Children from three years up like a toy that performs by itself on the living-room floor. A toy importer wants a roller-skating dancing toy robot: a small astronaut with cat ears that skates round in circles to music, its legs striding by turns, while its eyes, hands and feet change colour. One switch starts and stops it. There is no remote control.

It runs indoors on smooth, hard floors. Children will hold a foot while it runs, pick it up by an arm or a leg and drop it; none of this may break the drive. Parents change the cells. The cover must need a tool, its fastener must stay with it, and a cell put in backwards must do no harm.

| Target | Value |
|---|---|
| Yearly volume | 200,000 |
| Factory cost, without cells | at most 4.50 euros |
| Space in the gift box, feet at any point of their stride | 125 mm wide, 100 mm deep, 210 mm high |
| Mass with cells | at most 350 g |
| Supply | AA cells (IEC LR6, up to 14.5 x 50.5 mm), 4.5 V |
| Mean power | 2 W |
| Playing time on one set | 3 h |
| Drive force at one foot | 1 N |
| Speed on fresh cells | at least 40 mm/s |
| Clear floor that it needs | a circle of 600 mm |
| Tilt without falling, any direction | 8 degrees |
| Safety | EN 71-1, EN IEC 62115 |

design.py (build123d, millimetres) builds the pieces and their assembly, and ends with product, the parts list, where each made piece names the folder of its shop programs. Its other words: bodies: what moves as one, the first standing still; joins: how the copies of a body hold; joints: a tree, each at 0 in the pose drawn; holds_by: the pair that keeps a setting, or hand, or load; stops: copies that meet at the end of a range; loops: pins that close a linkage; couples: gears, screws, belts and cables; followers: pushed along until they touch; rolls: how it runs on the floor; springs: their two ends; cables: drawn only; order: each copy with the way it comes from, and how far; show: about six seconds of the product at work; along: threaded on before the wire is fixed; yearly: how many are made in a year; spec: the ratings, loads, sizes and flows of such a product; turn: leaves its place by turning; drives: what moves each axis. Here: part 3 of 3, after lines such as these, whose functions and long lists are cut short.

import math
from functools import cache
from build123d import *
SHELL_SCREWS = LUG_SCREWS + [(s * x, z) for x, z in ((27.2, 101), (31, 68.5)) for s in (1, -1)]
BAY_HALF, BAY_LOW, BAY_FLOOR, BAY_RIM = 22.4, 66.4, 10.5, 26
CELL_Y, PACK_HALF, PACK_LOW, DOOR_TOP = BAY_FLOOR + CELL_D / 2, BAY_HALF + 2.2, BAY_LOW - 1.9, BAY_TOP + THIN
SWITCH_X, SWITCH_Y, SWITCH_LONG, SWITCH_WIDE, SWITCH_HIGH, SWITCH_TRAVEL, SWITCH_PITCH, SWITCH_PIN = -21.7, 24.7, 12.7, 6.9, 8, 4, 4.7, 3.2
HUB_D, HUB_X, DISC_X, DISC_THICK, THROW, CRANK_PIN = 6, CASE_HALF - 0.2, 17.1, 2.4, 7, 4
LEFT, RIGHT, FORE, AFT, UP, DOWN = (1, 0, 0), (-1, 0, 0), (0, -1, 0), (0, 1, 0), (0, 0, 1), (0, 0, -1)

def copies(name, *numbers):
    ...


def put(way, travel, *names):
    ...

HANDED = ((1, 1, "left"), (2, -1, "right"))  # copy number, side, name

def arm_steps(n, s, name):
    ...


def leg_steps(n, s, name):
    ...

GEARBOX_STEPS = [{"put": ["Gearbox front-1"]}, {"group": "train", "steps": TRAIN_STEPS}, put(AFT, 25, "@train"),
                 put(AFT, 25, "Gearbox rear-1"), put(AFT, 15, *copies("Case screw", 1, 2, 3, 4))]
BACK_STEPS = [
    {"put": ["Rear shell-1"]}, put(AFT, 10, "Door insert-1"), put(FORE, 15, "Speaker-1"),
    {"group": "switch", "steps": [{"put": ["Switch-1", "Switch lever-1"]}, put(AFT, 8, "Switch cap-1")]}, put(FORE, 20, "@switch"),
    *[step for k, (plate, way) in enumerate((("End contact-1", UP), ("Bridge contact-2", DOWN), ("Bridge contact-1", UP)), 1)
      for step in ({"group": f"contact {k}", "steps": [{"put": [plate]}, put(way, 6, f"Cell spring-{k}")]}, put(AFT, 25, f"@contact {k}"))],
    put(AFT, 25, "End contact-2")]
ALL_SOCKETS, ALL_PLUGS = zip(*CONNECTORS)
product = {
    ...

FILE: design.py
    "order": [
        {"put": ["Front shell-1"]},
        put(FORE, 20, "Eye mask-1"), put(FORE, 15, "Diffuser-1"), put(FORE, 25, "Visor-1"), put(AFT, 15, "Eye lamp-1", "Eye lamp-2"),
        {"group": "chest", "steps": [{"put": ["Chest panel-1"]}, put(AFT, 8, "Amber lens-1")]}, put(FORE, 25, "@chest"), put(FORE, 15, "Chest inset-1"),
        {"group": "gearbox", "steps": GEARBOX_STEPS}, put(AFT, 40, "@gearbox"), put(AFT, 20, *copies("Mount screw", 1, 2, 3)),
        *[step for n, s, name in HANDED for step in (
            {"group": f"{name} leg", "steps": leg_steps(n, s, name)}, {"put": [f"@{name} leg"], "path": [[s * 4, 0, 0], [0, 60, 0]]},
            put(AFT, 50, *copies("Guide rod", 2 * n - 1, 2 * n)),
            {"group": f"{name} arm", "steps": arm_steps(n, s, name)}, put(AFT, 20, f"@{name} arm"))],
        {"group": "board", "steps": [{"put": ["Control board-1"]}, put(AFT, 10, *ALL_SOCKETS)]}, put(AFT, 20, "@board"),
        put(AFT, 15, "Board screw-1", "Board screw-2"), put(AFT, 12, *ALL_PLUGS[:-1]),
        put(AFT, 20, "Side pod-1", "Side pod-2"), put(AFT, 30, "Crown cap-1"),
        {"group": "back", "steps": BACK_STEPS}, put(AFT, 12, ALL_PLUGS[-1]), put(AFT, 45, "@back"),
        put(AFT, 40, *copies("Shell screw", *range(1, len(SHELL_SCREWS) + 1))),
        *[put(AFT, 25, cell) for cell in copies("Cell", 1, 2, 3)],
        {"put": ["Battery door-1"], "turn": {"at": [0, BAY_RIM, DOOR_TOP], "axis": LEFT, "angle": 8}, "path": [[0, 0.3, -2.4], [0, 15, 0]]}, put(AFT, 15, "Door screw-1")],
    "show": [{"move": {"switch": SWITCH_TRAVEL}, "seconds": 0.5}, {"light": True, "seconds": 0.5},
             {"move": {"crank": 10 * 360, "roll": 10 * 4 * THROW}, "seconds": 5, "steady": True}],
    "spec": {"size": [110, None, 190], "grams": 280,
             "volts": 4.5, "watts": 2, "run_hours": 3,
             "work": [{"drive": "crank", "by": "motor", "out": "left leg", "travel": 2 * THROW, "newtons": 1, "rated": 26}]}}
